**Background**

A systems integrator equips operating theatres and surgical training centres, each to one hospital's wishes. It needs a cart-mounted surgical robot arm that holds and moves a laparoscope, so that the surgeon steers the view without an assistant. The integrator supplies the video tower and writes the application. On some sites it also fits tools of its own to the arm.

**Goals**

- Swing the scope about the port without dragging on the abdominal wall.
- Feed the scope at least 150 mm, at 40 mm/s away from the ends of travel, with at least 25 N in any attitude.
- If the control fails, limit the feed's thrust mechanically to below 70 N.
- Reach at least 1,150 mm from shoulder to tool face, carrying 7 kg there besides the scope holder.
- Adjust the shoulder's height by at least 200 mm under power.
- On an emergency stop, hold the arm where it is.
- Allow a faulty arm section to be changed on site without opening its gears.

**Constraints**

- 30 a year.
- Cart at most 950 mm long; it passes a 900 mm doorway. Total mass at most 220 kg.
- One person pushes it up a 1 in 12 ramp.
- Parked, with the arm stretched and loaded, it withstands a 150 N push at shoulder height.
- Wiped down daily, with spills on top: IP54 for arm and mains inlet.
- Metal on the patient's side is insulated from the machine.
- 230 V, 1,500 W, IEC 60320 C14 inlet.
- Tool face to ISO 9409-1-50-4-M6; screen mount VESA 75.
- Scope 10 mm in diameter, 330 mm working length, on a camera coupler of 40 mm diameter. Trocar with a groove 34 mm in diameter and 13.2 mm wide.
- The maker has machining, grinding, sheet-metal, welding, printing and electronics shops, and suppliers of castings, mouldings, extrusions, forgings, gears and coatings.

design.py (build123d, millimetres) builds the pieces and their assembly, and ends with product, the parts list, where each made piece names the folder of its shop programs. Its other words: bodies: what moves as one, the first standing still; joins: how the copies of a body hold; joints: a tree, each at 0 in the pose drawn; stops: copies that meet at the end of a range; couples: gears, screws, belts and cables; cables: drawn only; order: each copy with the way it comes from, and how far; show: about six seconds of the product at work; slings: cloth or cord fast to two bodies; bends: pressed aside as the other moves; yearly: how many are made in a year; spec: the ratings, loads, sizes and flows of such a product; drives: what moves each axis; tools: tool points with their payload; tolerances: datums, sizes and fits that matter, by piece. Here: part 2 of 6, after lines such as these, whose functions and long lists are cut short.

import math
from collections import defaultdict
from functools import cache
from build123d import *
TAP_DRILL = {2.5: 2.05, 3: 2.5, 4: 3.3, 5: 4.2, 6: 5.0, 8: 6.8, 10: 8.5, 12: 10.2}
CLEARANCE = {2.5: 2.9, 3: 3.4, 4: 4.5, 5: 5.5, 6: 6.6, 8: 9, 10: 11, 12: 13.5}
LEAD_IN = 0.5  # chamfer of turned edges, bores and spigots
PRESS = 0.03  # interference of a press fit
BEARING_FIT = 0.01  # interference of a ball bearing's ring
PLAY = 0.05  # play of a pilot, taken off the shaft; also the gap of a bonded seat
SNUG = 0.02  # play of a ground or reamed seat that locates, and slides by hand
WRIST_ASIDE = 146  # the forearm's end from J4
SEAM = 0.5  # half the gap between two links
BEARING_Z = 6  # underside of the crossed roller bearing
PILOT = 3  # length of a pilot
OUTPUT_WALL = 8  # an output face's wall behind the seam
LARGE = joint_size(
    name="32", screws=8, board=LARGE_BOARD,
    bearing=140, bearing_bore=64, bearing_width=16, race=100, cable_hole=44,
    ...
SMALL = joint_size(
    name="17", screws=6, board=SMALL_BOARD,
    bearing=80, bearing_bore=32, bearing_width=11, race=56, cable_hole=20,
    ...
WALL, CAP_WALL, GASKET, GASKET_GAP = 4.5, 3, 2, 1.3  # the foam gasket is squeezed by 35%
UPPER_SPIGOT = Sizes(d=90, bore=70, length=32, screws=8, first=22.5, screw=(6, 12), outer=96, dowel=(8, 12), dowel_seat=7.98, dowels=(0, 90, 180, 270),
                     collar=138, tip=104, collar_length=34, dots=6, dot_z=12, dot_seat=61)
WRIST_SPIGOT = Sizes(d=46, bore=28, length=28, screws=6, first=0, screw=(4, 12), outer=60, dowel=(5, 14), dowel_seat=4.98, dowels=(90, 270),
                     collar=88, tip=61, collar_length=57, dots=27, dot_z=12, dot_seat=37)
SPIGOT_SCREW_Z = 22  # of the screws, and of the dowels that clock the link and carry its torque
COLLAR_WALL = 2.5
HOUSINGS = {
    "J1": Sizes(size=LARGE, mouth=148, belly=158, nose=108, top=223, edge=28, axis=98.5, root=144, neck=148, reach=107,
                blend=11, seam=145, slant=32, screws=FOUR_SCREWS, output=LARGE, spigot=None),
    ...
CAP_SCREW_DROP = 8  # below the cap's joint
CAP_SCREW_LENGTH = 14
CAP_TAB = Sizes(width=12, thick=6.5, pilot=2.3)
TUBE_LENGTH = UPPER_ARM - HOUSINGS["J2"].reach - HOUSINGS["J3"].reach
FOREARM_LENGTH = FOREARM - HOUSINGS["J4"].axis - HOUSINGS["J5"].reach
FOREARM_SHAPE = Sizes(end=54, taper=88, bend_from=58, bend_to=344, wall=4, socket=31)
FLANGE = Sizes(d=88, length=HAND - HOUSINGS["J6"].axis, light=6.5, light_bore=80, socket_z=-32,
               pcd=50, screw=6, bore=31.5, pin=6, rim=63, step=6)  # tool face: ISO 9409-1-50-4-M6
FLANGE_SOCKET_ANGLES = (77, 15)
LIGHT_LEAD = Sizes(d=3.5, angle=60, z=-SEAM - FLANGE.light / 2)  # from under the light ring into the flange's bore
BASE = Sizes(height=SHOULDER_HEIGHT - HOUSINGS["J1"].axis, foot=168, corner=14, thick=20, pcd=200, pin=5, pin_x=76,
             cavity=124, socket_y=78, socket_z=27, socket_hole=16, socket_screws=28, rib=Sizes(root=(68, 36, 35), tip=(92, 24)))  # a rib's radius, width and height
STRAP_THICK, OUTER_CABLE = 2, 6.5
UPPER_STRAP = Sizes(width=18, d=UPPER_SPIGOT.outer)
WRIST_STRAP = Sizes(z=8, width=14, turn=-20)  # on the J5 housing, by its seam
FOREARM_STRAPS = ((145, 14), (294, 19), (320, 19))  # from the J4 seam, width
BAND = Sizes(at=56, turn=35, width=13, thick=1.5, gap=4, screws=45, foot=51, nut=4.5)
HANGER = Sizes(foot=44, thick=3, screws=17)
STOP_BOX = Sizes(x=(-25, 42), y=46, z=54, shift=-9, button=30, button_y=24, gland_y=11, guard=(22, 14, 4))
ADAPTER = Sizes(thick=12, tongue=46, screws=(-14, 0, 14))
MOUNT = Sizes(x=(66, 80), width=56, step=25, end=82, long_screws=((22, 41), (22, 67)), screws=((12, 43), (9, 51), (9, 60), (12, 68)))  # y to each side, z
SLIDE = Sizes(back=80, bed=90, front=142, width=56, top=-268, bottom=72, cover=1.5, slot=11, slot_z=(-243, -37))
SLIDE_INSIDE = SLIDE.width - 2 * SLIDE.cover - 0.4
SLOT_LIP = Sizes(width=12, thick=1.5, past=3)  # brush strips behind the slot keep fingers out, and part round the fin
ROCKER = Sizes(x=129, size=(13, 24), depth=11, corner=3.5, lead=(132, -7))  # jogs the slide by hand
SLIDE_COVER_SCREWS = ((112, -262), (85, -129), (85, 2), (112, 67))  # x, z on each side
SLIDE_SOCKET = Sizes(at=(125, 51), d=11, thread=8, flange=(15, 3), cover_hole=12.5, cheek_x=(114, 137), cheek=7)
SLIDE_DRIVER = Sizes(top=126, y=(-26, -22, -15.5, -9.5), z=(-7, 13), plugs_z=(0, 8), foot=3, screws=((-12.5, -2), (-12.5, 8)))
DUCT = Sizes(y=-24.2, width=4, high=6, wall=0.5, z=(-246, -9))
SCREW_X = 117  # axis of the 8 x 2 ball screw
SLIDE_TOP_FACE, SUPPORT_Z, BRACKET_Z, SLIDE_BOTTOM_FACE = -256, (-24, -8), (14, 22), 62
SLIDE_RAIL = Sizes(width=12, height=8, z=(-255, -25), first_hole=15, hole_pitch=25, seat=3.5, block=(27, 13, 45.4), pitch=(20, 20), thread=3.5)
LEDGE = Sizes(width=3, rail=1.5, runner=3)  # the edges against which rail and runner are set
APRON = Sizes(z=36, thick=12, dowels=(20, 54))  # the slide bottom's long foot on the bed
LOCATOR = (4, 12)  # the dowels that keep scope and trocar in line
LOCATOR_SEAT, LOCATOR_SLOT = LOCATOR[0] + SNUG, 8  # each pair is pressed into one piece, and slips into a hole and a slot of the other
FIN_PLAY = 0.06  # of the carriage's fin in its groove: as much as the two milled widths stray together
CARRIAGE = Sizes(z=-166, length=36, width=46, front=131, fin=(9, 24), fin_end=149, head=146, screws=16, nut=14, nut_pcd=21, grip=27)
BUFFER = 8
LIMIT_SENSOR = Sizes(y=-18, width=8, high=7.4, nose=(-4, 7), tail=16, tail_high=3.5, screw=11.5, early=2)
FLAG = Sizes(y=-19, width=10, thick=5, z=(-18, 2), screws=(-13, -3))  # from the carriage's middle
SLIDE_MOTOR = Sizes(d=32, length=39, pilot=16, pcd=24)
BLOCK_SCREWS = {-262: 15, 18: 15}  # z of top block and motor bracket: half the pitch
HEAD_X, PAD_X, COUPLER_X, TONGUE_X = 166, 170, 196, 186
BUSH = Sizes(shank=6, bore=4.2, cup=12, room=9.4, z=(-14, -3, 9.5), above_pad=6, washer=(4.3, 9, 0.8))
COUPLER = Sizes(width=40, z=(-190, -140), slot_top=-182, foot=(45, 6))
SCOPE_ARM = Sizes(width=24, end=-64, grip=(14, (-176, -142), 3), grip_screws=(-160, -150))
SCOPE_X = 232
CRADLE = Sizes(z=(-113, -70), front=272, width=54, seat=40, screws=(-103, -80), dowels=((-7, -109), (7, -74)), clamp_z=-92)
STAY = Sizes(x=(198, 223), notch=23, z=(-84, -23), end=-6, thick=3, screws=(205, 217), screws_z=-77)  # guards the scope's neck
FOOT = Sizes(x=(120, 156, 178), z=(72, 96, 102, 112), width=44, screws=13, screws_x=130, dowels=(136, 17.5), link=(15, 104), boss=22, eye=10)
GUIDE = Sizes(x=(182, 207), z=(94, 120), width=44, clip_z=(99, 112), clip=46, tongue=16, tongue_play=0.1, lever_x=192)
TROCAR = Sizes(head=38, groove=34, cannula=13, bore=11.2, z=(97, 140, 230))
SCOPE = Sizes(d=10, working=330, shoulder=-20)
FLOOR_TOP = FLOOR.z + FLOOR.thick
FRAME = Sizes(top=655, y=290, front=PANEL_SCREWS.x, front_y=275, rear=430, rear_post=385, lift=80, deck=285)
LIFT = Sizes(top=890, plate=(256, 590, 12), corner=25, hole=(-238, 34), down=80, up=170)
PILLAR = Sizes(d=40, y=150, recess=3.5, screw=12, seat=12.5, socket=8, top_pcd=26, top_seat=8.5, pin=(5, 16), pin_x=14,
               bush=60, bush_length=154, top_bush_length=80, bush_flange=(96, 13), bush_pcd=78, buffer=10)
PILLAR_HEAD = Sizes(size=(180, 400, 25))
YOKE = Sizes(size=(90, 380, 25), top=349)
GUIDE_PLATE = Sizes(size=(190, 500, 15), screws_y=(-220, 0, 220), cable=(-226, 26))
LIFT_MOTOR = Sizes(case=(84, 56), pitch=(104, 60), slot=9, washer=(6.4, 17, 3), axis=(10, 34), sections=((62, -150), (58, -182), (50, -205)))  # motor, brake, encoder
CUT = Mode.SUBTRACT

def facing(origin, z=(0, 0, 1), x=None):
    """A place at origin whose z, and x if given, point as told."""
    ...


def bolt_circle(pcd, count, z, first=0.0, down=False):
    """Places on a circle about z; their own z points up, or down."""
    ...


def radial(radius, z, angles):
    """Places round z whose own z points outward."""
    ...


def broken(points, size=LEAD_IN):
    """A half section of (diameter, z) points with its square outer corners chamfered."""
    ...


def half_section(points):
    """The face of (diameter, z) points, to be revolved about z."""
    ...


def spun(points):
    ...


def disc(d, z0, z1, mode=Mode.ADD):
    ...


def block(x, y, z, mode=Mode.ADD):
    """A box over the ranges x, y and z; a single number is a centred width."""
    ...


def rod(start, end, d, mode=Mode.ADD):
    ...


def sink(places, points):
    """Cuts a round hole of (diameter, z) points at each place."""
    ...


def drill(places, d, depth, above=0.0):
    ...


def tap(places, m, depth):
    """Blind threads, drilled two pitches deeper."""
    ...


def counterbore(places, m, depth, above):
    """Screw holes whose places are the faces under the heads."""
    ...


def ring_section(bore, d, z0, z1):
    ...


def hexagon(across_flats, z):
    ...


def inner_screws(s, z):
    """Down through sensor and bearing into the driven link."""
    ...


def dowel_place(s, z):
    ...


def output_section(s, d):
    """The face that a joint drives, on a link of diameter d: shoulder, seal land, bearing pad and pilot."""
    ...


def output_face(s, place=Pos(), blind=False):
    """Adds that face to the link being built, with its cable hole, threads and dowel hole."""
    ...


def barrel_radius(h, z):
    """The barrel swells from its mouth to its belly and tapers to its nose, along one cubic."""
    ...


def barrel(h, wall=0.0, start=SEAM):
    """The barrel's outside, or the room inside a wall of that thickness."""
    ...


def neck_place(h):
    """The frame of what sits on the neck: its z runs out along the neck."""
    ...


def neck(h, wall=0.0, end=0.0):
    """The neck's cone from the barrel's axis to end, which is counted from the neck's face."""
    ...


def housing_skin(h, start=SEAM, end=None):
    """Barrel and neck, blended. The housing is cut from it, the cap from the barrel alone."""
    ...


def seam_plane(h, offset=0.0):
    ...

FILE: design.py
def cap_screws(h):
    """Places of the cap's screws, at the tops of their heads."""
    places = []
    for angle in h.screws:
        z = h.seam
        for _ in range(4):
            z = h.seam + barrel_radius(h, z) * math.cos(math.radians(angle)) * math.tan(math.radians(h.slant))
        z -= CAP_SCREW_DROP
        places += radial(barrel_radius(h, z) - 0.6, z, [angle])
    return places


def spigot_screws(p, radius):
    return radial(radius, SPIGOT_SCREW_Z, [p.first + 360 * k / p.screws for k in range(p.screws)])


def spigot_dowels(p, radius):
    return radial(radius, SPIGOT_SCREW_Z, p.dowels)


def collar_screws(p, radius, halves=(0, 180)):
    return radial(radius, p.dot_z, [half + angle for half in halves for angle in (p.dots, 180 - p.dots)])


def spigot_section(p):
    d = p.d - PLAY
    return [(d, 0), (d, p.length - 2 * LEAD_IN), (d - 4 * LEAD_IN, p.length)]


def mouth_section(s):
    """The bore for seal, bearing and gear case, its shoulder, and the way through it."""
    return [(s.seat + 2 * LEAD_IN, SEAM), (s.seat, SEAM + LEAD_IN), (s.seat, s.shoulder_z), (s.gear_case + 1, s.shoulder_z),
            (s.gear_case + 1, s.shoulder_z + s.housing_ring)]


@cache
def housing_room(h):
    """The hollow that the core leaves above the mouth's ring and in the neck."""
    s = h.size
    floor = s.shoulder_z + s.housing_ring
    with BuildPart() as room:
        add(barrel(h, WALL))
        add(neck(h, WALL, -OUTPUT_WALL))
        add(Solid.make_cylinder(barrel_radius(h, floor) + 1, floor + 1, Plane.XY.offset(-1)), mode=CUT)
    return room.part.solids().sort_by(SortBy.VOLUME)[-1]


@cache
def make_housing(joint):
    h = HOUSINGS[joint]
    s, p, on_neck = h.size, h.spigot, neck_place(h)
    skin, room = housing_skin(h), housing_room(h)
    with BuildPart() as housing:
        add(skin)
        add(room, mode=CUT)
        split(bisect_by=seam_plane(h, -GASKET_GAP / 2), keep=Keep.BOTTOM)
        sink([Pos()], mouth_section(s))
        drill(bolt_circle(s.outer_pcd, s.screws, s.shoulder_z, s.first, down=True), s.outer_screw[0], s.housing_ring)
        if h.output:
            output_face(h.output, on_neck)
        else:
            add(on_neck * spun([(0, 0), *spigot_section(p), (0, p.length)]))
            drill([on_neck * Pos(0, 0, p.length)], p.bore, p.length + OUTPUT_WALL + 1)
            drill([on_neck * at for at in spigot_screws(p, p.d / 2)], p.screw[0], (p.d - p.bore) / 2 + 1)
            drill([on_neck * at for at in spigot_dowels(p, p.d / 2)], p.dowel_seat, (p.d - p.bore) / 2 + 1)
            drill([on_neck * at for at in collar_screws(p, p.d / 2)], 3, (p.d - p.bore) / 2 + 1)
        sink([at * Rot(0, 0, 90) for at in cap_screws(h)], [(9.6, 2), (3.4, -1.1), (3.4, -WALL - 1)])
    return housing.part


@cache
def make_cap(joint):
    """Closes a housing's slanted opening; tabs reach inside for the screws."""
    h = HOUSINGS[joint]
    above = seam_plane(h, GASKET_GAP / 2)
    outside, inside, within = barrel(h), barrel(h, CAP_WALL), barrel(h, CAP_WALL / 2)
    tabs = []
    for angle, screw in zip(h.screws, cap_screws(h)):
        z = screw.position.Z
        face = math.sqrt((min(barrel_radius(h, z - 5), barrel_radius(h, z + CAP_SCREW_DROP + 5)) - WALL - 0.4) ** 2 - (CAP_TAB.width / 2) ** 2)
        at = Plane((face - CAP_TAB.thick, -CAP_TAB.width / 2, z - 5))
        tab = Rot(0, 0, angle) * Solid.make_box(CAP_TAB.thick, CAP_TAB.width, CAP_SCREW_DROP + 14, at)
        root = Rot(0, 0, angle) * Solid.make_box(CAP_TAB.thick + 10, CAP_TAB.width, CAP_SCREW_DROP + 14, at)
        tabs += [tab, (root & within).solids()[0].split(above, Keep.TOP)]
    with BuildPart() as cap:
        add(outside)
        add(inside, mode=CUT)
        split(bisect_by=above, keep=Keep.TOP)
        for tab in tabs:
            add(tab)
        drill(cap_screws(h), CAP_TAB.pilot, CAP_SCREW_LENGTH + 2)  # right through the tabs
        if joint == "J6":
            drill([Pos(0, 0, h.top)], 6, CAP_WALL + 1)  # for the keypad's tail
    return cap.part


@cache
def make_gasket(joint):
    """Lies flat on z = 0, in the frame of the cap's joint."""
    h = HOUSINGS[joint]
    slant, rims = math.radians(h.slant), []
    for wall in (0.2, WALL):
        points = []
        for k in range(24):
            angle, z = math.radians(15 * k), h.seam
            for _ in range(8):
                r = barrel_radius(h, z) - wall
                z = h.seam + r * math.cos(angle) * math.tan(slant)
            points.append((r * math.cos(angle) / math.cos(slant), r * math.sin(angle), 0))
        rims.append(Wire([Edge.make_spline(points, periodic=True)]))
    with BuildPart() as gasket:
        extrude(Face(rims[0], rims[1:]), GASKET, dir=(0, 0, 1))
    return gasket.part


@cache
def make_keypad():
    """Hand-guiding buttons on the last cap"""
    with BuildPart() as pad:
        disc(30, 0, 0.8)
        with PolarLocations(9, 4):
            disc(8, 0.8, 1.6)
        block(2, 4, (-CAP_WALL - 2, 0))
    return pad.part


def upper_arm_ends():
    return [Pos(), Pos(0, 0, TUBE_LENGTH) * Rot(180, 0, 0)]


def upper_arm_section():
    p, depth = UPPER_SPIGOT, UPPER_SPIGOT.length + 2
    return broken([(p.d, 0), (p.outer, 0), (p.outer, TUBE_LENGTH), (p.d, TUBE_LENGTH), (p.d, TUBE_LENGTH - depth), (p.d - 2, TUBE_LENGTH - depth - 1),
                   (p.d - 2, depth + 1), (p.d, depth)])


@cache
def make_upper_arm():
    p = UPPER_SPIGOT
    with BuildPart() as tube:
        revolve(half_section(upper_arm_section()), Axis.Z)
        for end in upper_arm_ends():
            drill([end * at for at in spigot_screws(p, p.outer / 2)], CLEARANCE[p.screw[0]], 5)
            drill([end * at for at in spigot_dowels(p, p.outer / 2)], p.dowel[0], 5)
            drill([end * at for at in collar_screws(p, p.outer / 2)], CLEARANCE[3], 5)
    return tube.part


@cache
def make_collar(p):
    """Half of the cover over a link's screwed end, on the side of +y."""
    length, bore = p.collar_length, (p.outer if p is UPPER_SPIGOT else FOREARM_SHAPE.end + 2) / 2 + 0.4
    big, small = p.collar / 2, p.tip / 2
    belly = (big + small) / 2 + (3 if p is UPPER_SPIGOT else -1)
    with BuildPart() as collar:
        with BuildSketch(Plane.XZ):
            with BuildLine():
                ThreePointArc((big, SEAM), (belly, length / 2), (small, length))
                Polyline((small, length), (bore, length), (bore, length - COLLAR_WALL), (small - 1, length - COLLAR_WALL))
                ThreePointArc((small - 1, length - COLLAR_WALL), (belly - COLLAR_WALL - 0.3, length / 2), (big - COLLAR_WALL, SEAM))
                Line((big - COLLAR_WALL, SEAM), (big, SEAM))
            make_face()
        revolve(axis=Axis.Z, revolution_arc=180)
        for boss in collar_screws(p, p.outer / 2, (0,)):
            add(boss * Solid.make_cylinder(4.6, p.dot_seat - p.outer / 2 + 1.5))
        counterbore(collar_screws(p, p.dot_seat, (0,)), 3, p.dot_seat - p.outer / 2 + 1, above=12)
        split(bisect_by=Plane.XZ.offset(-0.15), keep=Keep.BOTTOM)
    return collar.part


def forearm_place(along):
    """The forearm's centre line in the J4 frame: a cosine step aside, toward +x. z points back to the elbow."""
    f = FOREARM_SHAPE
    span = f.bend_to - f.bend_from
    turn = math.pi * min(max(along - f.bend_from, 0) / span, 1)
    slope = WRIST_ASIDE * math.pi / (2 * span) * math.sin(turn)
    return Pos(WRIST_ASIDE * (1 - math.cos(turn)) / 2, 0, -along) * Rot(0, -math.degrees(math.atan(slope)), 0)


def forearm_diameter(along):
    return FOREARM_SHAPE.end + (HOUSINGS["J4"].mouth - FOREARM_SHAPE.end) * math.exp(-along / FOREARM_SHAPE.taper)


def forearm_body(start, end, wall=0.0, rows=21):
    steps = [start + (end - start) * k / (rows - 1) for k in range(rows)]
    return Solid.make_loft([forearm_place(at) * Wire.make_circle(forearm_diameter(at) / 2 - wall) for at in steps])


def forearm_socket():
    """The frame of the J5 housing's neck, at the forearm's end."""
    return Pos(WRIST_ASIDE, 0, -FOREARM_LENGTH)


@cache
def make_forearm():
    p, f, socket = WRIST_SPIGOT, FOREARM_SHAPE, forearm_socket()
    with BuildPart() as arm:
        add(forearm_body(SEAM, FOREARM_LENGTH - f.socket + 2))
        add(socket * spun(ring_section(0, p.outer, 0, f.socket)))
        add(forearm_body(OUTPUT_WALL, FOREARM_LENGTH - f.socket - 2, f.wall), mode=CUT)
        sink([socket], [(p.d + 2 * LEAD_IN, 0), (p.d, LEAD_IN), (p.d, p.length + 1), (p.d - 8, p.length + 1), (p.d - 8, f.socket + 3)])
        output_face(SMALL)
        drill([socket * at for at in spigot_screws(p, p.outer / 2)], CLEARANCE[p.screw[0]], 9)
        drill([socket * at for at in spigot_dowels(p, p.outer / 2)], p.dowel[0], 9)
        drill([socket * at for at in collar_screws(p, p.outer / 2)], CLEARANCE[3], 9)
    return arm.part


def base_bolts(z):
    return bolt_circle(BASE.pcd, 4, z, 45)


def base_pins(z):
    return [Pos(x, 0, z) for x in (-BASE.pin_x, BASE.pin_x)]


def base_socket():
    return facing((0, -BASE.socket_y, BASE.socket_z), (0, -1, 0), (1, 0, 0))


def socket_recess():
    with BuildSketch() as recess:
        with Locations((0, 6)):
            RectangleRounded(52, 42, 5.5)
    return recess.sketch


def socket_screws(z):
    return [Pos(x, 0, z) for x in (-BASE.socket_screws / 2, BASE.socket_screws / 2)]


def base_cavity(stock=0.0):
    return [(BASE.cavity + 0.1 * stock, -stock), (BASE.cavity - 3, BASE.height - OUTPUT_WALL - 4), (BASE.cavity - 11, BASE.height - OUTPUT_WALL)]


def base_outside(stock=0.0):
    """Foot, drum, a rib to each corner, and socket pad, drafted upward."""
    d, top, foot = HOUSINGS["J1"].mouth, BASE.height - SEAM, BASE.thick - 1
    rib = Solid.make_loft([Wire.make_polygon([(r, -width / 2, foot), (r, width / 2, foot), (r, width / 2 - 0.6 * (z - foot), z), (r, 0.6 * (z - foot) - width / 2, z)])
                           for r, width, z in (BASE.rib.root, (*BASE.rib.tip, foot + 0.5))], ruled=True)
    with BuildPart() as base:
        with BuildSketch(Plane.XY.offset(-stock)):
            RectangleRounded(BASE.foot + 0.1 * stock, BASE.foot + 0.1 * stock, BASE.corner)
        extrude(amount=BASE.thick - 6 + stock, taper=3)
        with BuildSketch(Plane.XY.offset(BASE.thick - 6)) as low:
            RectangleRounded(BASE.foot - 1.5, BASE.foot - 1.5, BASE.corner - 0.75)
        with BuildSketch(Plane.XY.offset(BASE.thick)) as high:
            RectangleRounded(BASE.foot - 7.5, BASE.foot - 7.5, BASE.corner - 3.75)
        loft()
        revolve(half_section([(0, BASE.thick), (d + 10, BASE.thick), (d + 3.5, BASE.thick + 3), (d + 1.2, BASE.thick + 8), (d, top), (0, top)]), Axis.Z)
        for place in bolt_circle(0, 4, 0, 45):
            add(place * rib)
        with BuildSketch(Plane.XY.offset(BASE.thick - 8)):
            with Locations((0, 7.5 - BASE.socket_y)):
                RectangleRounded(44, 24, 3)
        extrude(amount=BASE.socket_z + 25 - BASE.thick, taper=1.5)
    return base.part


@cache
def make_base():
    casting, recess = base_outside(), socket_recess()
    with BuildPart() as base:
        add(casting)
        sink([Pos()], base_cavity())
        extrude(base_socket() * recess, BASE.foot / 2 - BASE.socket_y + 1, mode=CUT)
        output_face(LARGE, Pos(0, 0, BASE.height))
        counterbore(base_bolts(BASE.thick - 8), 8, BASE.thick, above=9)
        drill([at * Rot(180, 0, 0) for at in base_pins(0)], BASE.pin + 0.1, 9)
        drill([base_socket()], BASE.socket_hole, BASE.socket_y - BASE.cavity / 2 + 3)
        tap([base_socket() * at for at in socket_screws(0)], 3, 8)
    return base.part


@cache
def make_arm_socket():
    with BuildPart() as socket:
        block(36, 27, (0, 4))
        block(21, 24, (4, 24))
        disc(BASE.socket_hole - 1, -6, 0)
        drill(socket_screws(4), CLEARANCE[3], 4)
    return socket.part


@cache
def make_arm_plug():
    """Keyed hood with its locking lever and cable gland."""
    with BuildPart() as plug:
        block(27, 29, (24, 80))
        fillet(plug.edges().filter_by(Axis.Z), 4)
        block(31, 33, (27, 35))
        extrude(hexagon(25, 80), 8, dir=(0, 0, 1))
        revolve(half_section([(0, 88), (24, 88), (24, 96), (16, 101), (20, 103), (20, 134), (0, 134)]), Axis.Z)
    return plug.part


def flange_screws(z):
    return bolt_circle(FLANGE.pcd, 4, z, 45, down=True)


def flange_sockets():
    return radial(FLANGE.d / 2, FLANGE.socket_z, FLANGE_SOCKET_ANGLES)


def light_lead_place():
    return radial(FLANGE.light_bore / 2, LIGHT_LEAD.z, [LIGHT_LEAD.angle])[0]


def tool_flange_section():
    f, light = FLANGE, -SEAM - FLANGE.light
    return [(SMALL.cable_hole, 6 - f.length), (f.bore, 6 - f.length), (f.bore, LEAD_IN - f.length), (f.bore + 1, -f.length), (f.rim - 1, -f.length),
            (f.rim, LEAD_IN - f.length), (f.rim, f.step - f.length), (f.d - 2, f.step - f.length), (f.d, f.step + 1 - f.length), (f.d, light), (f.light_bore - 0.1, light), *output_section(SMALL, f.light_bore - 0.1),
            (SMALL.cable_hole + 2, BEARING_Z + PILOT), (SMALL.cable_hole, BEARING_Z + PILOT - 1)]


@cache
def make_tool_flange():
    s = SMALL
    with BuildPart() as flange:
        revolve(half_section(tool_flange_section()), Axis.Z)
        tap(inner_screws(s, BEARING_Z), s.inner_screw[0], 12)
        drill(dowel_place(s, BEARING_Z), s.dowel[0], 8)
        tap(flange_screws(-FLANGE.length), FLANGE.screw, 12.5)
        drill(bolt_circle(FLANGE.pcd, 1, -FLANGE.length, down=True), FLANGE.pin, 8)
        sink(flange_sockets(), [(8, 0), (8, -10), (TAP_DRILL[8], -10), (TAP_DRILL[8], -FLANGE.d / 2 + 8)])
        drill([light_lead_place()], LIGHT_LEAD.d, FLANGE.light_bore / 2 - SMALL.cable_hole / 2 + 1)
    return flange.part


@cache
def make_light_ring():
    with BuildPart() as ring:
        revolve(half_section(ring_section(FLANGE.light_bore, FLANGE.d + 0.5, 0, FLANGE.light)), Axis.Z)
        with Locations(Rot(0, 0, LIGHT_LEAD.angle)):
            block((0, FLANGE.light_bore / 2 + 2.5), LIGHT_LEAD.d + 0.5, (0, FLANGE.light - 1), CUT)  # pocket in which its leads start
    return ring.part


@cache
def make_flange_socket():
    with BuildPart() as socket:
        revolve(half_section([(0, -7), (8, -7), (8, 0), (10.5, 0), (10.5, 3), (9, 4.5), (0, 4.5)]), Axis.Z)
    return socket.part


def strap_outline(d, extra):
    cable = Pos(d / 2 + OUTER_CABLE / 2 + 0.3, 0)
    r, small, far = d / 2 + extra, OUTER_CABLE / 2 + 0.3 + extra, cable.position.X
    way = Vector(1, 0).rotate(Axis.Z, math.degrees(math.acos((r - small) / far)))
    a, b = way * r, cable.position + way * small
    c, e = Vector(b.X, -b.Y), Vector(a.X, -a.Y)
    return Wire([Edge.make_three_point_arc(e, (-r, 0), a), Edge.make_line(a, b), Edge.make_three_point_arc(b, (far + small, 0), c), Edge.make_line(c, e)])


def strap(d, width):
    """Hook-and-loop tape round a link of diameter d and over the outside cable, which lies at +x."""
    section = Face(strap_outline(d, STRAP_THICK), [strap_outline(d, 0)])
    with BuildPart() as tape:
        extrude(Pos(0, 0, -width / 2) * section, width, dir=(0, 0, 1))
    return tape.part


def wrist_diameter(z):
    return 2 * barrel_radius(HOUSINGS["J5"], WRIST_STRAP.z + z) + 0.3


@cache
def make_wrist_strap():
    ends = (-WRIST_STRAP.width / 2, WRIST_STRAP.width / 2)
    with BuildPart() as tape:
        for extra, mode in ((STRAP_THICK, Mode.ADD), (0, CUT)):
            add(Solid.make_loft([Pos(0, 0, z) * strap_outline(wrist_diameter(z), extra) for z in ends], ruled=True), mode=mode)
    return tape.part


@cache
def make_upper_arm_strap():
    return strap(UPPER_STRAP.d, UPPER_STRAP.width)


@cache
def make_forearm_strap(number):
    along, width = FOREARM_STRAPS[number]
    return strap(forearm_diameter(along) + 0.9, width)


def band_screws(x):
    """Across the clamp's two pairs of ears, in the clamp's frame."""
    return [facing((x, way * BAND.screws, -BAND.at), (math.copysign(1, x), 0, 0)) for way in (-1, 1)]


def band_nuts():
    return band_screws(-BAND.gap / 2 - BAND.nut)


@cache
def make_clamp_half(side):
    """Half of the pipe clamp that hangs the stop box toward +y; the far half has the nuts. Drawn as it sits when tight"""
    a, b, ear, back = BAND.at - BAND.width / 2, BAND.at + BAND.width / 2, BAND.gap / 2, Rot(0, 0, -BAND.turn)
    with BuildPart() as band:
        add(back * forearm_body(a, b, -BAND.thick - 0.05, 3))
        block((side * ear, side * (ear + BAND.thick)), 2 * BAND.foot - 2, (-b + 1, -a - 1))
        if side < 0:
            add([at * spun(ring_section(0, 8, -BAND.nut, 0)) for at in band_nuts()])
        add(back * forearm_body(a - 1, b + 1, -0.05, 3), mode=CUT)
        block((side * ear, -side * 100), 200, (-b - 5, -a + 5), CUT)
        drill(band_screws(side * (ear + BAND.nut)), CLEARANCE[4] if side > 0 else 4, BAND.nut)
    return band.part


def box_gland(way, out=0.0):
    return 0, STOP_BOX.gland_y, STOP_BOX.shift + way * (STOP_BOX.z / 2 + 12 + out)


def box_button_place():
    return facing((STOP_BOX.x[1] + 4, STOP_BOX.button_y, STOP_BOX.shift), (1, 0, 0))


def hanger_screws(y):
    return [facing((way * HANGER.screws, y, 0), (0, -1, 0)) for way in (-1, 1)]


@cache
def make_stop_hanger():
    """A tee whose tongue lies between the clamp's ears; the origin is the tongue's root."""
    eye = BAND.screws - BAND.foot
    with BuildPart() as hanger:
        block(HANGER.foot, (0, HANGER.thick), BAND.width)
        block(BAND.gap, (eye - 5, 0), BAND.width)
        rod((-BAND.gap, eye, 0), (BAND.gap, eye, 0), CLEARANCE[4], CUT)
        drill(hanger_screws(0), CLEARANCE[4], HANGER.thick)
    return hanger.part


@cache
def make_stop_box():
    """In the hanger's frame; the button looks along +x, the glands along z."""
    b = STOP_BOX
    with BuildPart() as box:
        block(b.x, (HANGER.thick, b.y), (b.shift - b.z / 2, b.shift + b.z / 2))
        fillet(box.edges().filter_by(Axis.X), 5)
        rod(box_gland(-1), box_gland(1), 14)
        add(box_button_place() * spun(ring_section(0, 26, -4, 0)))
        high, wide, thick = b.guard
        for way in (-1, 1):
            inside = b.shift + way * (b.button / 2 + 1)
            block((b.x[1], b.x[1] + high), (b.button_y - wide / 2, b.button_y + wide / 2), (inside, inside + way * thick))
        drill(hanger_screws(HANGER.thick), 4, 8.5)  # brass inserts
    return box.part


def mushroom(d):
    with BuildPart() as button:
        revolve(half_section([(0, 0), (20, 0), (20, 3), (d, 4), (d, 13), (d - 7, 16.5), (0, 17.5)]), Axis.Z)
    return button.part


@cache
def make_box_button():
    return mushroom(STOP_BOX.button)


@cache
def make_pendant_button():
    return mushroom(32)


# ================================================================ scope holder, in the tool frame
def from_front(x, spots):
    """Places at (y, z) whose own z points toward the scope."""
    return [facing((x, y, z), (1, 0, 0)) for y, z in spots]


def from_back(x, spots):
    return [facing((x, y, z), (-1, 0, 0)) for y, z in spots]


def from_top(z, spots):
    """Places at (x, y) whose own z points away from the patient."""
    return [facing((x, y, z), (0, 0, -1)) for x, y in spots]


def at_level(z, spots):
    return [Pos(x, y, z) for x, y in spots]


def both(y, z):
    return [(-y, z), (y, z)]


def grid(a, b):
    return [(i * a / 2, k * b / 2) for i in (-1, 1) for k in (-1, 1)]


ADAPTER_SPOTS = [(sum(MOUNT.x) / 2, y) for y in ADAPTER.screws]
MOUNT_SPOTS, APRON_SPOTS = ([spot for pair in pairs for spot in both(*pair)] for pairs in (MOUNT.screws, MOUNT.long_screws))
RAIL_SPOTS = [(0, z) for z in range(SLIDE_RAIL.z[0] + SLIDE_RAIL.first_hole, SLIDE_RAIL.z[1], SLIDE_RAIL.hole_pitch)]
RUNNER_SPOTS = [(y, CARRIAGE.z + z) for y, z in grid(*SLIDE_RAIL.pitch)]
SUPPORT_SPOTS = both(15, sum(SUPPORT_Z) / 2)
FLAG_SPOTS = [(FLAG.y, CARRIAGE.z + z) for z in FLAG.screws]
NUT_ANGLES = (30, 150, 210, 330)
FIN_SPOTS = [(0, CARRIAGE.z + way * CARRIAGE.screws / 2) for way in (-1, 1)]
CRADLE_SPOTS = [(0, z) for z in CRADLE.screws]
FOOT_SPOTS = [(FOOT.screws_x, way * FOOT.screws) for way in (-1, 1)]
FOOT_DOWEL_SPOTS = [(FOOT.dowels[0], way * FOOT.dowels[1]) for way in (-1, 1)]
GRIP_SPOTS = [(0, z) for z in SCOPE_ARM.grip_screws]
DOWEL_DEPTH = LOCATOR[1] / 2 + 0.5
TOP_BLOCK_SPOTS, BRACKET_SPOTS = (both(y, z) for z, y in BLOCK_SCREWS.items())
FLOATING_SEAT = 16.02  # the bearing slides in it as the screw warms
RUNNER_TOP = SLIDE.bed + SLIDE_RAIL.block[1]
CARRIAGE_ENDS = (CARRIAGE.z - CARRIAGE.length / 2, CARRIAGE.z + CARRIAGE.length / 2)
INSERTION = (SLIDE_TOP_FACE + BUFFER - CARRIAGE_ENDS[0], SUPPORT_Z[0] - BUFFER - CARRIAGE_ENDS[1])
SENSOR_Z = [CARRIAGE.z + travel + edge - way * LIMIT_SENSOR.early for travel, edge, way in zip(INSERTION, FLAG.z, (-1, 1))]
SENSOR_SPOTS = [(LIMIT_SENSOR.y, z + LIMIT_SENSOR.screw) for z in SENSOR_Z]


def slide_cover_screws(half, which=range(4)):
    return [facing((SLIDE_COVER_SCREWS[k][0], way * half, SLIDE_COVER_SCREWS[k][1]), (0, way, 0)) for way in (-1, 1) for k in which]


def locator_seats(hole, slot):
    """For a pair of dowels: the hole places the piece, and the slot, which points at the hole, clocks it."""
    drill([hole], LOCATOR_SEAT, DOWEL_DEPTH)
    with BuildSketch(Plane(slot.position, x_dir=slot.position - hole.position, z_dir=slot.z_axis.direction)) as outline:
        SlotOverall(LOCATOR_SLOT, LOCATOR_SEAT)
    extrude(outline.sketch, -DOWEL_DEPTH, mode=CUT)


def nut_screws(z, x=SCREW_X):
    return [Pos(x, 0, z) * Rot(0, 0, angle) * Pos(CARRIAGE.nut_pcd / 2, 0) for angle in NUT_ANGLES]

def slide_motor_screws(z):
    return [Pos(SCREW_X, 0) * at for at in bolt_circle(SLIDE_MOTOR.pcd, 3, z, down=True)]


@cache
def make_adapter_plate():
    with BuildPart() as plate:
        with BuildSketch() as outline:
            Circle(FLANGE.d / 2)
            Rectangle(MOUNT.x[1], ADAPTER.tongue, align=(Align.MIN, Align.CENTER))
            fillet(outline.vertices().filter_by_position(Axis.X, 20, 50), 12)
        extrude(amount=ADAPTER.thick)
        disc(FLANGE.bore - PLAY, -4, 0)
        counterbore(bolt_circle(FLANGE.pcd, 4, ADAPTER.thick - 6.5, 45), FLANGE.screw, 6, above=7)
        drill(bolt_circle(FLANGE.pcd, 1, 0, down=True), FLANGE.pin + 0.1, 7)
        drill(from_top(0, ADAPTER_SPOTS), CLEARANCE[5], ADAPTER.thick)
    return plate.part


@cache
def make_mount_block():
    with BuildPart() as mount:
        block(MOUNT.x, ADAPTER.tongue, (ADAPTER.thick, MOUNT.step))
        block(MOUNT.x, MOUNT.width, (MOUNT.step, MOUNT.end))
        fillet([e for e in mount.edges().filter_by(Axis.X) if e.center().Z == MOUNT.step and abs(e.center().Y) < MOUNT.width / 2 - 1], 4.5)
        counterbore(from_back(MOUNT.x[0] + 4.5, APRON_SPOTS), 4, 10, above=5)
        counterbore(from_back(MOUNT.x[0] + 6.5, MOUNT_SPOTS), 3, 8, above=7)
        tap(from_top(ADAPTER.thick, ADAPTER_SPOTS), 5, 10)
    return mount.part


@cache
def make_slide_bed():
    thick = SLIDE.bed - SLIDE.back
    with BuildPart() as bed:
        block((SLIDE.back, SLIDE.bed), SLIDE_INSIDE, (SLIDE.top, SLIDE.bottom))
        block((SLIDE.bed, SLIDE.bed + LEDGE.rail), (SLIDE_RAIL.width / 2, SLIDE_RAIL.width / 2 + LEDGE.width), SLIDE_RAIL.z)
        drill(from_front(SLIDE.bed, SUPPORT_SPOTS), 4, thick)
        drill(from_front(SLIDE.bed, [*RAIL_SPOTS, *SENSOR_SPOTS, *SLIDE_DRIVER.screws, *MOUNT_SPOTS]), 3, thick)
        drill(from_front(SLIDE.bed, APRON_SPOTS), CLEARANCE[4], thick)
        locator_seats(*from_front(SLIDE.bed, both(*APRON.dowels)))
        counterbore(from_back(SLIDE.back + 4, TOP_BLOCK_SPOTS + BRACKET_SPOTS), 3, thick, above=4)
        tap(slide_cover_screws(SLIDE_INSIDE / 2, (1, 2)), 3, 8)
    return bed.part


def end_block(z0, z1):
    """The outline that fills the cover."""
    with BuildSketch(Plane.XY.offset(z0)) as outline:
        with Locations((SLIDE.bed, 0)):
            Rectangle(SLIDE.front - SLIDE.cover - 0.2 - SLIDE.bed, SLIDE_INSIDE, align=(Align.MIN, Align.CENTER))
        fillet(outline.vertices().group_by(Axis.X)[-1], 2)
    extrude(outline.sketch, z1 - z0, dir=(0, 0, 1))


def rocker_place():
    return facing((ROCKER.x, 0, SLIDE.top - 12), (0, 0, -1), (1, 0, 0))


def rocker_outline(more):
    with BuildSketch() as outline:
        RectangleRounded(*(size + more for size in ROCKER.size), ROCKER.corner + more / 2)
    return outline.sketch


@cache
def make_rocker_switch():
    """Its ribbed body is pushed into its pocket."""
    body, bezel = rocker_outline(PRESS), rocker_outline(2.5)
    with BuildPart() as switch:
        extrude(body, 4 - ROCKER.depth)
        extrude(bezel, 1.5)
        with BuildSketch(Plane.YZ):
            Polygon((-10, 1.5), (10, 1.5), (10, 4), (5, 6), (-5, 6), (-10, 4), align=None)
        extrude(amount=4.5, both=True)
    return switch.part


@cache
def make_slide_top():
    pocket = rocker_outline(0)
    with BuildPart() as top:
        end_block(SLIDE.top, SLIDE_TOP_FACE)
        block((SLIDE.front - 24, SLIDE.front - 2), 38, (SLIDE.top - 12, SLIDE.top))
        sink([Pos(SCREW_X, 0, SLIDE_TOP_FACE)], [(FLOATING_SEAT, 0), (FLOATING_SEAT, -6), (12, -6), (12, -8)])
        extrude(rocker_place() * pocket, ROCKER.depth, dir=(0, 0, 1), mode=CUT)
        drill(at_level(SLIDE_TOP_FACE, [ROCKER.lead]), 3.5, SLIDE_TOP_FACE - rocker_place().position.Z - ROCKER.depth)
        tap(from_back(SLIDE.bed, TOP_BLOCK_SPOTS), 3, 8)
        tap(slide_cover_screws(SLIDE_INSIDE / 2, (0,)), 3, 8)
    return top.part


@cache
def make_slide_bottom():
    """Carries the trocar guide. Its apron runs up the bed behind the motor, and the mount's four long screws go into it."""
    with BuildPart() as bottom:
        block((SLIDE.bed, SLIDE.bed + APRON.thick), SLIDE_INSIDE, (APRON.z, SLIDE_BOTTOM_FACE))
        rod((SCREW_X, 0, APRON.z), (SCREW_X, 0, SLIDE_BOTTOM_FACE), SLIDE_MOTOR.d + 1, CUT)
        end_block(SLIDE_BOTTOM_FACE, SLIDE.bottom)
        block(SLIDE_SOCKET.cheek_x, (-SLIDE_INSIDE / 2, SLIDE_SOCKET.cheek - SLIDE_INSIDE / 2), (APRON.z, SLIDE_BOTTOM_FACE))
        drill([slide_socket_place()], SLIDE_SOCKET.d, SLIDE_SOCKET.cheek)
        drill(at_level(SLIDE.bottom, FOOT_SPOTS), 4, SLIDE.bottom - SLIDE_BOTTOM_FACE)
        locator_seats(*at_level(SLIDE.bottom, FOOT_DOWEL_SPOTS))
        drill(from_back(SLIDE.bed, both(*APRON.dowels)), LOCATOR[0], DOWEL_DEPTH)
        drill(from_back(SLIDE.bed, APRON_SPOTS[:2]), 4, APRON.thick)
        tap(from_back(SLIDE.bed, APRON_SPOTS[2:]), 4, 12)
        tap(slide_cover_screws(SLIDE_INSIDE / 2, (3,)), 3, 8)
    return bottom.part


def bent(corners, thick, radii):
    """The section of a bent sheet in XY. corners follow its right-hand face; radii are the bends' inner radii."""
    points = [Vector(*p) for p in corners]
    ways = [(b - a).normalized() for a, b in zip(points, points[1:])]
    left = [Vector(-w.Y, w.X) for w in ways]
    other = [points[0] + left[0] * thick, *(p + (a + b) * (thick / (1 + a.dot(b))) for p, a, b in zip(points[1:], left, left[1:])), points[-1] + left[-1] * thick]
    face = Face(Wire.make_polygon(points + other[::-1]))
    for k, radius in enumerate(radii):
        turns_left = ways[k].cross(ways[k + 1]).Z > 0
        for spot, r in ((points[k + 1], radius + thick * turns_left), (other[k + 1], radius + thick * (not turns_left))):
            face = face.fillet_2d(r, [face.vertices().sort_by_distance(spot)[0]])
    return face


SLIDE_COVER_CORNERS = [(x, way * SLIDE.width / 2) for x, way in ((SLIDE.back, -1), (SLIDE.front, -1), (SLIDE.front, 1), (SLIDE.back, 1))]


@cache
def make_slide_cover():
    half, t = SLIDE.width / 2, SLIDE.cover
    section = bent(SLIDE_COVER_CORNERS, t, (t, t))
    with BuildPart() as cover:
        extrude(Pos(0, 0, SLIDE.top) * section, SLIDE.bottom - SLIDE.top, dir=(0, 0, 1))
        block((SLIDE.front - 2 * t, SLIDE.front), SLIDE.slot, SLIDE.slot_z, CUT)
        drill(slide_cover_screws(half), CLEARANCE[3], t)
        drill([slide_socket_place() * Pos(0, 0, half - SLIDE_INSIDE / 2)], SLIDE_SOCKET.cover_hole, t)
    return cover.part


@cache
def make_slot_lip(side):
    """Drawn parted round the fin where it stands"""
    x, (top, bottom), (width, length) = SLIDE.front - SLIDE.cover, SLIDE.slot_z, CARRIAGE.fin
    with BuildPart() as lip:
        block((x - SLOT_LIP.thick, x), (side * 0.1, side * SLOT_LIP.width), (top - SLOT_LIP.past, bottom + SLOT_LIP.past))
        block((x - SLOT_LIP.thick, x), width + 0.2, (CARRIAGE.z - length / 2 - 0.1, CARRIAGE.z + length / 2 + 0.1), CUT)
    return lip.part


def slide_socket_place():
    """On the cheek's outer face; x points up the slide."""
    return facing((SLIDE_SOCKET.at[0], -SLIDE_INSIDE / 2, SLIDE_SOCKET.at[1]), (0, -1, 0), (0, 0, -1))


@cache
def make_slide_socket():
    """Pressed in from inside, up to its flange; its lead leaves the flange along x."""
    s, (flange, thick) = SLIDE_SOCKET, SLIDE_SOCKET.flange
    with BuildPart() as socket:
        disc(s.d + PRESS, -s.cheek, 0)
        disc(flange, -s.cheek - thick, -s.cheek)
        disc(s.thread, -s.cheek, 0, CUT)
    return socket.part


@cache
def make_slide_plug():
    """Its coupling screw, which turns in it, is drawn in one with it"""
    s, face = SLIDE_SOCKET, (SLIDE.width - SLIDE_INSIDE) / 2 + 0.2
    with BuildPart() as plug:
        revolve(half_section([(0, 1 - s.cheek), (s.thread, 1 - s.cheek), (s.thread, 0), (s.d, 0), (s.d, face), (21, face), (21, face + 12), (16, face + 17),
                              (0, face + 17)]), Axis.Z)
        rod((0, 0, face + 9), (24, 0, face + 9), 13)
    return plug.part


@cache
def make_slide_driver():
    d = SLIDE_DRIVER
    plugs, back, front, toe = d.y
    with BuildPart() as driver:
        block((SLIDE.bed, d.top), (back, front), d.z)
        block((SLIDE.bed, d.top), (plugs, back), d.plugs_z)
        block((SLIDE.bed, SLIDE.bed + d.foot), (front, toe), d.z)
        drill(from_front(SLIDE.bed + d.foot, d.screws), CLEARANCE[3], d.foot)
    return driver.part


@cache
def make_wire_duct():
    """Its lid is drawn in one with it, and of its slots only the two that the sensors' leads take"""
    d = DUCT
    room, (near, far) = (SLIDE.bed + d.wall, SLIDE.bed + d.high - d.wall), (d.y - d.width / 2, d.y + d.width / 2)
    with BuildPart() as duct:
        block((SLIDE.bed, SLIDE.bed + d.high), (near, far), d.z)
        block(room, (near + d.wall, far - d.wall), d.z, CUT)
        for z in SENSOR_Z:
            block(room, (d.y, far), (z + LIMIT_SENSOR.tail + 2, z + LIMIT_SENSOR.tail + 10), CUT)
    return duct.part


@cache
def make_wire_clip():
    """Self-adhesive; the lead runs along x."""
    with BuildPart() as clip:
        block(8, 4.4, (0, 6.4))
        block(8, 3.2, (3.9, 5.1), CUT)
    return clip.part


@cache
def make_cable_clip():
    """Self-adhesive; the cable runs along y."""
    with BuildPart() as clip:
        block(16, 16, (0, 2))
        rod((0, -6, 7), (0, 6, 7), OUTER_CABLE + 5)
        rod((0, -7, 7), (0, 7, 7), OUTER_CABLE + 0.5, CUT)
    return clip.part


def rail_section(gap):
    w, top = SLIDE_RAIL.width / 2 + gap, SLIDE.bed + SLIDE_RAIL.height + gap
    side = [(SLIDE.bed, w), (top - 4, w), (top - 2.8, w - 1.2), (top - 1.6, w), (top, w)]
    return Face(Wire.make_polygon([*side, *((x, -y) for x, y in side[::-1])]))


@cache
def make_slide_rail():
    with BuildPart() as rail:
        extrude(Pos(0, 0, SLIDE_RAIL.z[0]) * rail_section(0), SLIDE_RAIL.z[1] - SLIDE_RAIL.z[0], dir=(0, 0, 1))
        counterbore(from_front(SLIDE.bed + SLIDE_RAIL.seat, RAIL_SPOTS), 3, 5, above=5)
    return rail.part


@cache
def make_slide_runner():
    width, _, length = SLIDE_RAIL.block
    with BuildPart() as runner:
        block((SLIDE.bed + 3, RUNNER_TOP), width, (CARRIAGE.z - length / 2, CARRIAGE.z + length / 2))
        extrude(Pos(0, 0, CARRIAGE.z - length) * rail_section(0.04), 2 * length, dir=(0, 0, 1), mode=CUT)
        drill(from_front(RUNNER_TOP, RUNNER_SPOTS), 3, SLIDE_RAIL.thread)
    return runner.part


@cache
def make_carriage():
    c = CARRIAGE
    with BuildPart() as carriage:
        block((RUNNER_TOP, c.front), c.width, CARRIAGE_ENDS)
        block((c.front, c.fin_end), c.fin[0], (c.z - c.fin[1] / 2, c.z + c.fin[1] / 2))
        block((RUNNER_TOP - LEDGE.runner, RUNNER_TOP), (SLIDE_RAIL.block[0] / 2, c.width / 2), CARRIAGE_ENDS)
        drill([Pos(SCREW_X, 0, CARRIAGE_ENDS[1])], c.nut, c.length)
        counterbore(from_front(RUNNER_TOP + c.grip, RUNNER_SPOTS + FLAG_SPOTS), 3, c.grip, above=8)
        tap(nut_screws(CARRIAGE_ENDS[1]), 3, 7)
        tap(from_front(c.fin_end, FIN_SPOTS), 4, 10)
    return carriage.part


@cache
def make_sensor_flag():
    f = FLAG
    with BuildPart() as flag:
        block((RUNNER_TOP - f.thick, RUNNER_TOP), (f.y - f.width / 2, f.y + f.width / 2), tuple(CARRIAGE.z + z for z in f.z))
        drill(from_front(RUNNER_TOP, FLAG_SPOTS), 3, f.thick)
    return flag.part


@cache
def make_ball_screw():
    """Its ball track is drawn plain"""
    journal = 5 + BEARING_FIT / 2
    with BuildPart() as screw:
        revolve(half_section([(0, SLIDE_TOP_FACE - 6), (journal, SLIDE_TOP_FACE - 6), (journal, SLIDE_TOP_FACE - 0.5), (7, SLIDE_TOP_FACE - 0.5), (8, SLIDE_TOP_FACE + 1),
                              (8, SUPPORT_Z[0]), (6, SUPPORT_Z[0]), (6, 3), (0, 3)]), Axis.Z)
    return screw.part


@cache
def make_ball_nut():
    z = CARRIAGE_ENDS[1]
    with BuildPart() as nut:
        disc(CARRIAGE.nut - PLAY, z - 12, z)
        with BuildSketch(Plane.XY.offset(z)):
            Circle(13.5)
            Rectangle(30, 18, mode=Mode.INTERSECT)
        extrude(amount=4)
        disc(8.1, z - 12, z + 4, CUT)
        drill(nut_screws(z + 4, 0), CLEARANCE[3], 4)
    return nut.part


def captive(d, z0, z1, gap=0.0):
    """The outside of a unit's turning part, from below upward, with the ridge that holds it in its case."""
    middle = (z0 + z1) / 2
    return [(d + gap, z0), (d + gap, middle - 1.5), (d + gap + 3, middle), (d + gap, middle + 1.5), (d + gap, z1)]


def bore_for(place, d, z0, z1):
    sink([place], captive(d, z0, z1, 0.1))


@cache
def make_support_case():
    with BuildPart() as case:
        block((SLIDE.bed, SLIDE.bed + 40), 44, SUPPORT_Z)
        bore_for(Pos(SCREW_X, 0), 12, *SUPPORT_Z)
        counterbore(from_front(SLIDE.bed + 34, SUPPORT_SPOTS), 4, 34, above=7)
    return case.part


@cache
def make_support_sleeve():
    """The inner rings, and the lock nut that draws them against the screw's shoulder, in one"""
    with BuildPart() as sleeve:
        revolve(half_section([(6, SUPPORT_Z[0]), *captive(12, *SUPPORT_Z), (6, SUPPORT_Z[1])]), Axis.Z)
    return sleeve.part


def coupling_screws():
    return [facing((0, 8, z), (0, 1, 0)) for z in (-2, 10)]


@cache
def make_coupling():
    """Its two hubs, and the sprung friction plates between them, are drawn in one"""
    with BuildPart() as coupling:
        revolve(half_section([(6, -5), (16, -5), (16, 1), (15, 1), (15, 2), (16, 2), (16, 6), (15, 6), (15, 7), (16, 7), (16, 13), (6, 13)]), Axis.Z)
        drill(coupling_screws(), 3, 6)
    return coupling.part


@cache
def make_motor_bracket():
    thick = BRACKET_Z[1] - BRACKET_Z[0]
    with BuildPart() as bracket:
        block((SLIDE.bed, SCREW_X + 20), 44, BRACKET_Z)
        drill([Pos(SCREW_X, 0, BRACKET_Z[1])], SLIDE_MOTOR.pilot, thick)
        drill(slide_motor_screws(BRACKET_Z[0]), CLEARANCE[3], thick)
        tap(from_back(SLIDE.bed, BRACKET_SPOTS), 3, 8)
    return bracket.part


@cache
def make_slide_motor():
    z, m = BRACKET_Z[1], SLIDE_MOTOR
    with BuildPart() as motor:
        revolve(half_section([(0, z - 2), (m.pilot - PLAY, z - 2), (m.pilot - PLAY, z), (m.d, z), (m.d, z + 17), (m.d - 3, z + 17), (m.d - 3, z + m.length), (0, z + m.length)]), Axis.Z)
        bore_for(Pos(), 6, z - 2, z + 20.1)
        drill(bolt_circle(m.pcd, 3, z, down=True), 3, 6)
    return motor.part


@cache
def make_slide_motor_shaft():
    z = BRACKET_Z[1]
    with BuildPart() as shaft:
        revolve(half_section([(0, 5), (6, 5), *captive(6, z - 1.9, z + 20)[1:], (0, z + 20)]), Axis.Z)
    return shaft.part


@cache
def make_limit_sensor():
    """On the bed, z = 0, with its tail toward +x."""
    s = LIMIT_SENSOR
    with BuildPart() as sensor:
        block(s.nose, s.width, (0, s.high))
        block((s.nose[1], s.tail), s.width, (0, s.tail_high))
        drill([Pos(s.screw, 0, s.tail_high)], CLEARANCE[3], s.tail_high)
    return sensor.part


@cache
def make_slide_buffer():
    with BuildPart() as buffer:
        revolve(half_section([(0, 0), (8, 0), (6, BUFFER), (0, BUFFER)]), Axis.Z)
    return buffer.part


COUPLER_BUSHES, GUIDE_BUSHES = from_front(PAD_X + BUSH.above_pad, FIN_SPOTS), from_front(GUIDE.x[0] + BUSH.above_pad, both(*FOOT.link))


def insulating_bush_section():
    (end, floor, rim), shank, cup = BUSH.z, BUSH.shank - SNUG, BUSH.cup - 0.1
    outside = broken([(0, end), (shank, end), (shank, floor), (cup, floor), (cup, rim), (0, rim)], 0.3)[1:-1]
    return [(BUSH.bore, end), *outside, (BUSH.room, rim), (BUSH.room, 0), (BUSH.bore, 0)]


@cache
def make_insulating_bush():
    """Keeps a screw's head and shank off the patient's side, with 5 mm of air and creepage. Its shank is a hollow dowel across the pad.
    Its floor lies between a steel washer and the block's ledge, in plain compression: 43 MPa at the screw's 1.2 N m."""
    with BuildPart() as bush:
        revolve(half_section(insulating_bush_section()), Axis.Z)
    return bush.part


def bush_holes(places, above):
    """In the block on the patient's side of a pad."""
    sink(places, [(BUSH.cup, above), (BUSH.cup, BUSH.z[1]), (BUSH.shank, BUSH.z[1]), (BUSH.shank, -BUSH.above_pad)])


def bush_seats(places):
    """On the machine's side; gives the places of their floors."""
    floor = BUSH.z[0] - 0.5
    drill(places, BUSH.shank, -floor)
    return [place * Pos(0, 0, floor) for place in places]


@cache
def make_carriage_head():
    """Its groove sits on the fin."""
    c = CARRIAGE
    with BuildPart() as head:
        block((c.head, HEAD_X), 28, CARRIAGE_ENDS)
        block((c.head, c.fin_end), c.fin[0] + FIN_PLAY, CARRIAGE_ENDS, CUT)
        drill(bush_seats(COUPLER_BUSHES), CLEARANCE[4], HEAD_X - c.head)
    return head.part


def pad(x, width, z, spots):
    """A laminate plate that, with the two bushes through it, insulates what touches the patient. The drape is drawn over it."""
    with BuildPart() as plate:
        block(x, width, z)
        fillet(plate.edges().filter_by(Axis.X), 6)
        drill(from_front(x[1], spots), BUSH.shank + 0.2, x[1] - x[0])
    return plate.part


@cache
def make_coupler_pad():
    return pad((HEAD_X, PAD_X), 52, (CARRIAGE.z - 32, CARRIAGE.z + 32), FIN_SPOTS)


@cache
def make_guide_pad():
    return pad((FOOT.x[2], GUIDE.x[0]), 54, (FOOT.link[1] - 18, FOOT.link[1] + 18), both(*FOOT.link))


def tongue(width, end, radius):
    """The scope arm's outline, or its slot's, on the coupler's floor."""
    with BuildSketch(Plane.YZ.offset(TONGUE_X)) as outline:
        with Locations((0, COUPLER.slot_top)):
            Rectangle(width, end - COUPLER.slot_top, align=(Align.CENTER, Align.MIN))
        fillet(outline.vertices().group_by(Axis.Y)[0], radius)
    return outline.sketch


LEVER_X = (TONGUE_X + COUPLER_X) / 2


@cache
def make_coupler_block():
    with BuildPart() as coupler:
        block((PAD_X, COUPLER_X), COUPLER.width, COUPLER.z)
        block((PAD_X, PAD_X + COUPLER.foot[1]), COUPLER.foot[0], COUPLER.z)
        extrude(tongue(SCOPE_ARM.width + 2 * SNUG, COUPLER.z[1], 3.5), COUPLER_X - TONGUE_X, mode=CUT)
        bush_holes(COUPLER_BUSHES, TONGUE_X - PAD_X - BUSH.above_pad)
        drill(from_top(COUPLER.z[0], [(LEVER_X, 0)]), CLEARANCE[4], COUPLER.slot_top - COUPLER.z[0])
    return coupler.part


@cache
def make_scope_arm():
    with BuildPart() as arm:
        extrude(tongue(SCOPE_ARM.width, SCOPE_ARM.end, 4), COUPLER_X - TONGUE_X)
        counterbore(from_back(TONGUE_X + 4.5, CRADLE_SPOTS), 4, 6, above=4.5)
        locator_seats(*from_front(COUPLER_X, CRADLE.dowels))
        tap(from_front(COUPLER_X, GRIP_SPOTS), 3, 6.5)
        tap(from_top(COUPLER.slot_top, [(LEVER_X, 0)]), 4, 13.5)
    return arm.part


@cache
def make_grip_plate():
    """By which the scope arm is lifted out of the coupler."""
    width, z, thick = SCOPE_ARM.grip
    with BuildPart() as plate:
        block((COUPLER_X, COUPLER_X + thick), width, z)
        fillet(plate.edges().filter_by(Axis.X), 2)
        drill(from_front(COUPLER_X + thick, GRIP_SPOTS), CLEARANCE[3], thick)
    return plate.part


def cradle_clamp(y):
    return facing((SCOPE_X, y, CRADLE.clamp_z), (0, 1, 0))


@cache
def make_scope_cradle():
    c = CRADLE
    with BuildPart() as cradle:
        with BuildSketch(Plane.XY.offset(c.z[0])):
            with Locations((COUPLER_X, 0)):
                Rectangle(c.front - COUPLER_X, c.width, align=(Align.MIN, Align.CENTER))
            SlotCenterPoint((c.front, 0), (SCOPE_X, 0), c.seat + 0.1, mode=CUT)
        extrude(amount=c.z[1] - c.z[0])
        tap(from_back(COUPLER_X, CRADLE_SPOTS), 4, 12)
        drill(from_back(COUPLER_X, c.dowels), LOCATOR[0], DOWEL_DEPTH)
        drill([cradle_clamp(c.width / 2)], 5, (c.width - c.seat) / 2 + 1)
        tap(stay_screws(c.width / 2), 3, 6.5)
    return cradle.part


STAY_CORNERS = [(CRADLE.width / 2 + STAY.thick, STAY.z[0]), (CRADLE.width / 2 + STAY.thick, STAY.z[1]), (STAY.end, STAY.z[1])]


def stay_screws(y):
    return [facing((x, y, STAY.screws_z), (0, 1, 0)) for x in STAY.screws]


@cache
def make_scope_stay():
    section = bent(STAY_CORNERS, STAY.thick, (STAY.thick,))
    with BuildPart() as stay:
        extrude(Plane.YZ.offset(STAY.x[0]) * section, STAY.x[1] - STAY.x[0], dir=(1, 0, 0))
        with BuildSketch(Plane.XY.offset(STAY.z[1] - STAY.thick)):  # passes the guide's lever at any angle of its handle
            with Locations((GUIDE.lever_x, 0)):
                Circle(STAY.notch)
        extrude(amount=STAY.thick, mode=CUT)
        drill(stay_screws(CRADLE.width / 2 + STAY.thick), CLEARANCE[3], STAY.thick)
    return stay.part


@cache
def make_thumb_screw():
    with BuildPart() as screw:
        revolve(half_section([(0, -10), (4.2, -10), (5, -9.5), (5, 0), (9, 0), (9, 4), (19, 4), (20, 4.5), (20, 9), (19, 9.5), (0, 9.5)]), Axis.Z)
    return screw.part


@cache
def make_clamping_lever():
    """M4 x 20; its handle points along x."""
    with BuildPart() as lever:
        disc(4, -20, 0)
        disc(9, 0, 19)
        with Locations(Pos(0, 0, 16) * Rot(0, -12, 0)):
            block((0, 20), 8, 4)
    return lever.part


@cache
def make_guide_foot():
    (back, front, end), (top, link, low, bottom) = FOOT.x, FOOT.z
    with BuildPart() as foot:
        with BuildSketch(Plane.XZ) as outline:
            Polygon((back, top), (front, top), (front, link), (end, link), (end, bottom), (front - 10, bottom), (front - 20, low), (back, low), align=None)
            fillet([outline.vertices().sort_by_distance(spot)[0] for spot in ((front, link), (front - 20, low))], 5.5)
        extrude(amount=FOOT.width / 2, both=True)
        rod((back - 4, 0, (top + low) / 2), (back, 0, (top + low) / 2), FOOT.boss)
        counterbore(at_level(top + 23, FOOT_SPOTS), 4, 23, above=15)
        drill(from_back(back - 4, [(0, (top + low) / 2)]), FOOT.eye, 1.5)
        drill(from_top(top, FOOT_DOWEL_SPOTS), LOCATOR[0], DOWEL_DEPTH)
        tap(bush_seats(GUIDE_BUSHES), 4, 12)
    return foot.part


@cache
def make_guide_block():
    g = GUIDE
    with BuildPart() as guide:
        block(g.x, g.width, g.z)
        with BuildSketch(Plane.XY.offset(g.z[0])):
            SlotCenterPoint((g.x[1], 0), (g.lever_x, 0), g.tongue + 2 * SNUG)
        extrude(amount=g.clip_z[1] - g.z[0], mode=CUT)
        drill(from_top(g.clip_z[1], [(g.lever_x, 0)]), 4, g.z[1] - g.clip_z[1])
        bush_holes(GUIDE_BUSHES, g.x[1] - g.x[0] - BUSH.above_pad)
    return guide.part


@cache
def make_trocar_clip():
    """Its jaws spring 0.6 each over the trocar's groove."""
    g = GUIDE
    with BuildPart() as clip:
        with BuildSketch(Plane.XY.offset(g.clip_z[0])) as outline:
            SlotCenterPoint((g.lever_x + 12, 0), (g.lever_x, 0), g.tongue - g.tongue_play)
            with Locations((SCOPE_X, 0)):
                Circle(g.clip / 2)
                fillet(outline.vertices().filter_by_position(Axis.X, g.x[1], SCOPE_X), 3.5)
                Circle(TROCAR.groove / 2 + 0.05, mode=CUT)
                Polygon((0, TROCAR.groove / 2 - 0.6), (0, 0.6 - TROCAR.groove / 2), (8, 0.6 - TROCAR.groove / 2), (30, -21), (30, 21), (8, TROCAR.groove / 2 - 0.6), align=None, mode=CUT)
        extrude(amount=g.clip_z[1] - g.clip_z[0])
        drill(from_top(g.clip_z[0], [(g.lever_x, 0)]), CLEARANCE[4], g.clip_z[1] - g.clip_z[0])
    return clip.part


@cache
def make_trocar():
    t, (a, b) = TROCAR, GUIDE.clip_z
    with BuildPart() as trocar:
        revolve(half_section([(t.bore, t.z[0]), (t.head, t.z[0]), (t.head, a - 0.1), (t.groove, a - 0.1), (t.groove, b + 0.1), (t.head, b + 0.1), (t.head, t.z[1] - 14),
                              (t.head - 10, t.z[1] - 4), (t.cannula, t.z[1]), (t.cannula, t.z[2]), (t.bore, t.z[2] + 4)]), Axis.Z)
        rod((-12, 10, t.z[1] - 14), (-20, 26, t.z[1] - 6), 7)  # gas tap
        rod((-25, 26, t.z[1] - 8), (-11, 19, t.z[1] - 8), 9)
    return trocar.part


@cache
def make_scope():
    top, s = CRADLE.z[1] - 12, SCOPE.shoulder
    with BuildPart() as scope:
        revolve(half_section([(0, top), (32, top), (32, top + 10), (17, top + 18), (17, s - 34), (22, s - 32), (22, s - 12), (SCOPE.d, s), (SCOPE.d, s + SCOPE.working),
                              (0, s + SCOPE.working)]), Axis.Z)  # 32 mm eyepiece
        rod((0, 0, s - 22), (28, 0, s - 22), 10)  # light post
    return scope.part


@cache
def make_camera_coupler():
    top, low = CRADLE.z[0] - 15, CRADLE.z[1]
    with BuildPart() as coupler:
        revolve(half_section([(0, top), (CRADLE.seat - 4, top), (CRADLE.seat - 4, top + 3), (CRADLE.seat + 3, top + 3), (CRADLE.seat + 3, CRADLE.z[0]), (CRADLE.seat, CRADLE.z[0]),
                              (CRADLE.seat, low), (32, low), (31.2, low - 1), (32, low - 1.8), (32, low - 12), (0, low - 12)]), Axis.Z)  # its catch holds the eyepiece
        rod((CRADLE.seat / 2 - 2, 0, low - 7), (CRADLE.seat / 2 + 11, 0, low - 7), 8)  # the catch's knob
    return coupler.part


CAMERA_BOOT = ((20, 0, -163), (42, 0, -178))  # from the scope's axis


@cache
def make_camera_head():
    z = CRADLE.z[0] - 15
    with BuildPart() as head:
        with BuildSketch(Plane.XZ):
            with BuildLine():
                Spline((22, z), (25, z - 14), (21, z - 32), (9, z - 43))
                Polyline((9, z - 43), (0, z - 43), (0, z), (22, z))
            make_face()
        revolve(axis=Axis.Z)
        add(Solid.make_cone(13, 6.5, 42, Plane((7, 0, z - 26), z_dir=Vector(CAMERA_BOOT[1]) - Vector(CAMERA_BOOT[0]))))
        block((-27, -18), 14, (z - 30, z - 12))  # its buttons
    return head.part


# ================================================================ lift
PLATE_BOTTOM = LIFT.top - LIFT.plate[2]
HEAD_BOTTOM = PLATE_BOTTOM - PILLAR_HEAD.size[2]
YOKE_BOTTOM = YOKE.top - YOKE.size[2]
GUIDE_TOP = FRAME.top + GUIDE_PLATE.size[2]
PILLAR_LENGTH = HEAD_BOTTOM - YOKE.top + PILLAR.recess + PILLAR.socket
TOP_BUSH_Z = GUIDE_TOP + 2 * PILLAR.bush_flange[1]
MOTOR_TOP = FLOOR_TOP + LIFT_MOTOR.case[1]
STEADY_SEAT, STEADY_WIDTH, STEADY_FLOAT = 28 + SNUG, 8, 2  # the screw's top bearing floats up and down in its seat, by more than the welded frame strays
PILLAR_SPOTS = [(0, -PILLAR.y), (0, PILLAR.y)]
GUIDE_SPOTS = [(way * FRAME.lift, y) for way in (-1, 1) for y in GUIDE_PLATE.screws_y]


def rounded_plate(size, radius):
    with BuildSketch() as outline:
        RectangleRounded(size[0], size[1], radius)
    extrude(outline.sketch, size[2])


def bush_screws(z):
    return [Pos(x, y) * at for x, y in PILLAR_SPOTS for at in bolt_circle(PILLAR.bush_pcd, 4, z, 45)]


def pillar_screws(z, spots=PILLAR_SPOTS):
    return [Pos(x, y) * at for x, y in spots for at in bolt_circle(PILLAR.top_pcd, 4, z, 45)]


def pillar_pins(z, spots=PILLAR_SPOTS):
    return [Pos(x - PILLAR.pin_x, y, z) for x, y in spots]


@cache
def make_lift_plate():
    thick = LIFT.plate[2]
    with BuildPart() as plate:
        rounded_plate(LIFT.plate, LIFT.corner)
        drill(base_bolts(thick), CLEARANCE[8], thick)
        drill(base_pins(thick), BASE.pin + 0.1, thick)
        drill([Pos(0, LIFT.hole[0], thick)], LIFT.hole[1], thick)
    return plate.part
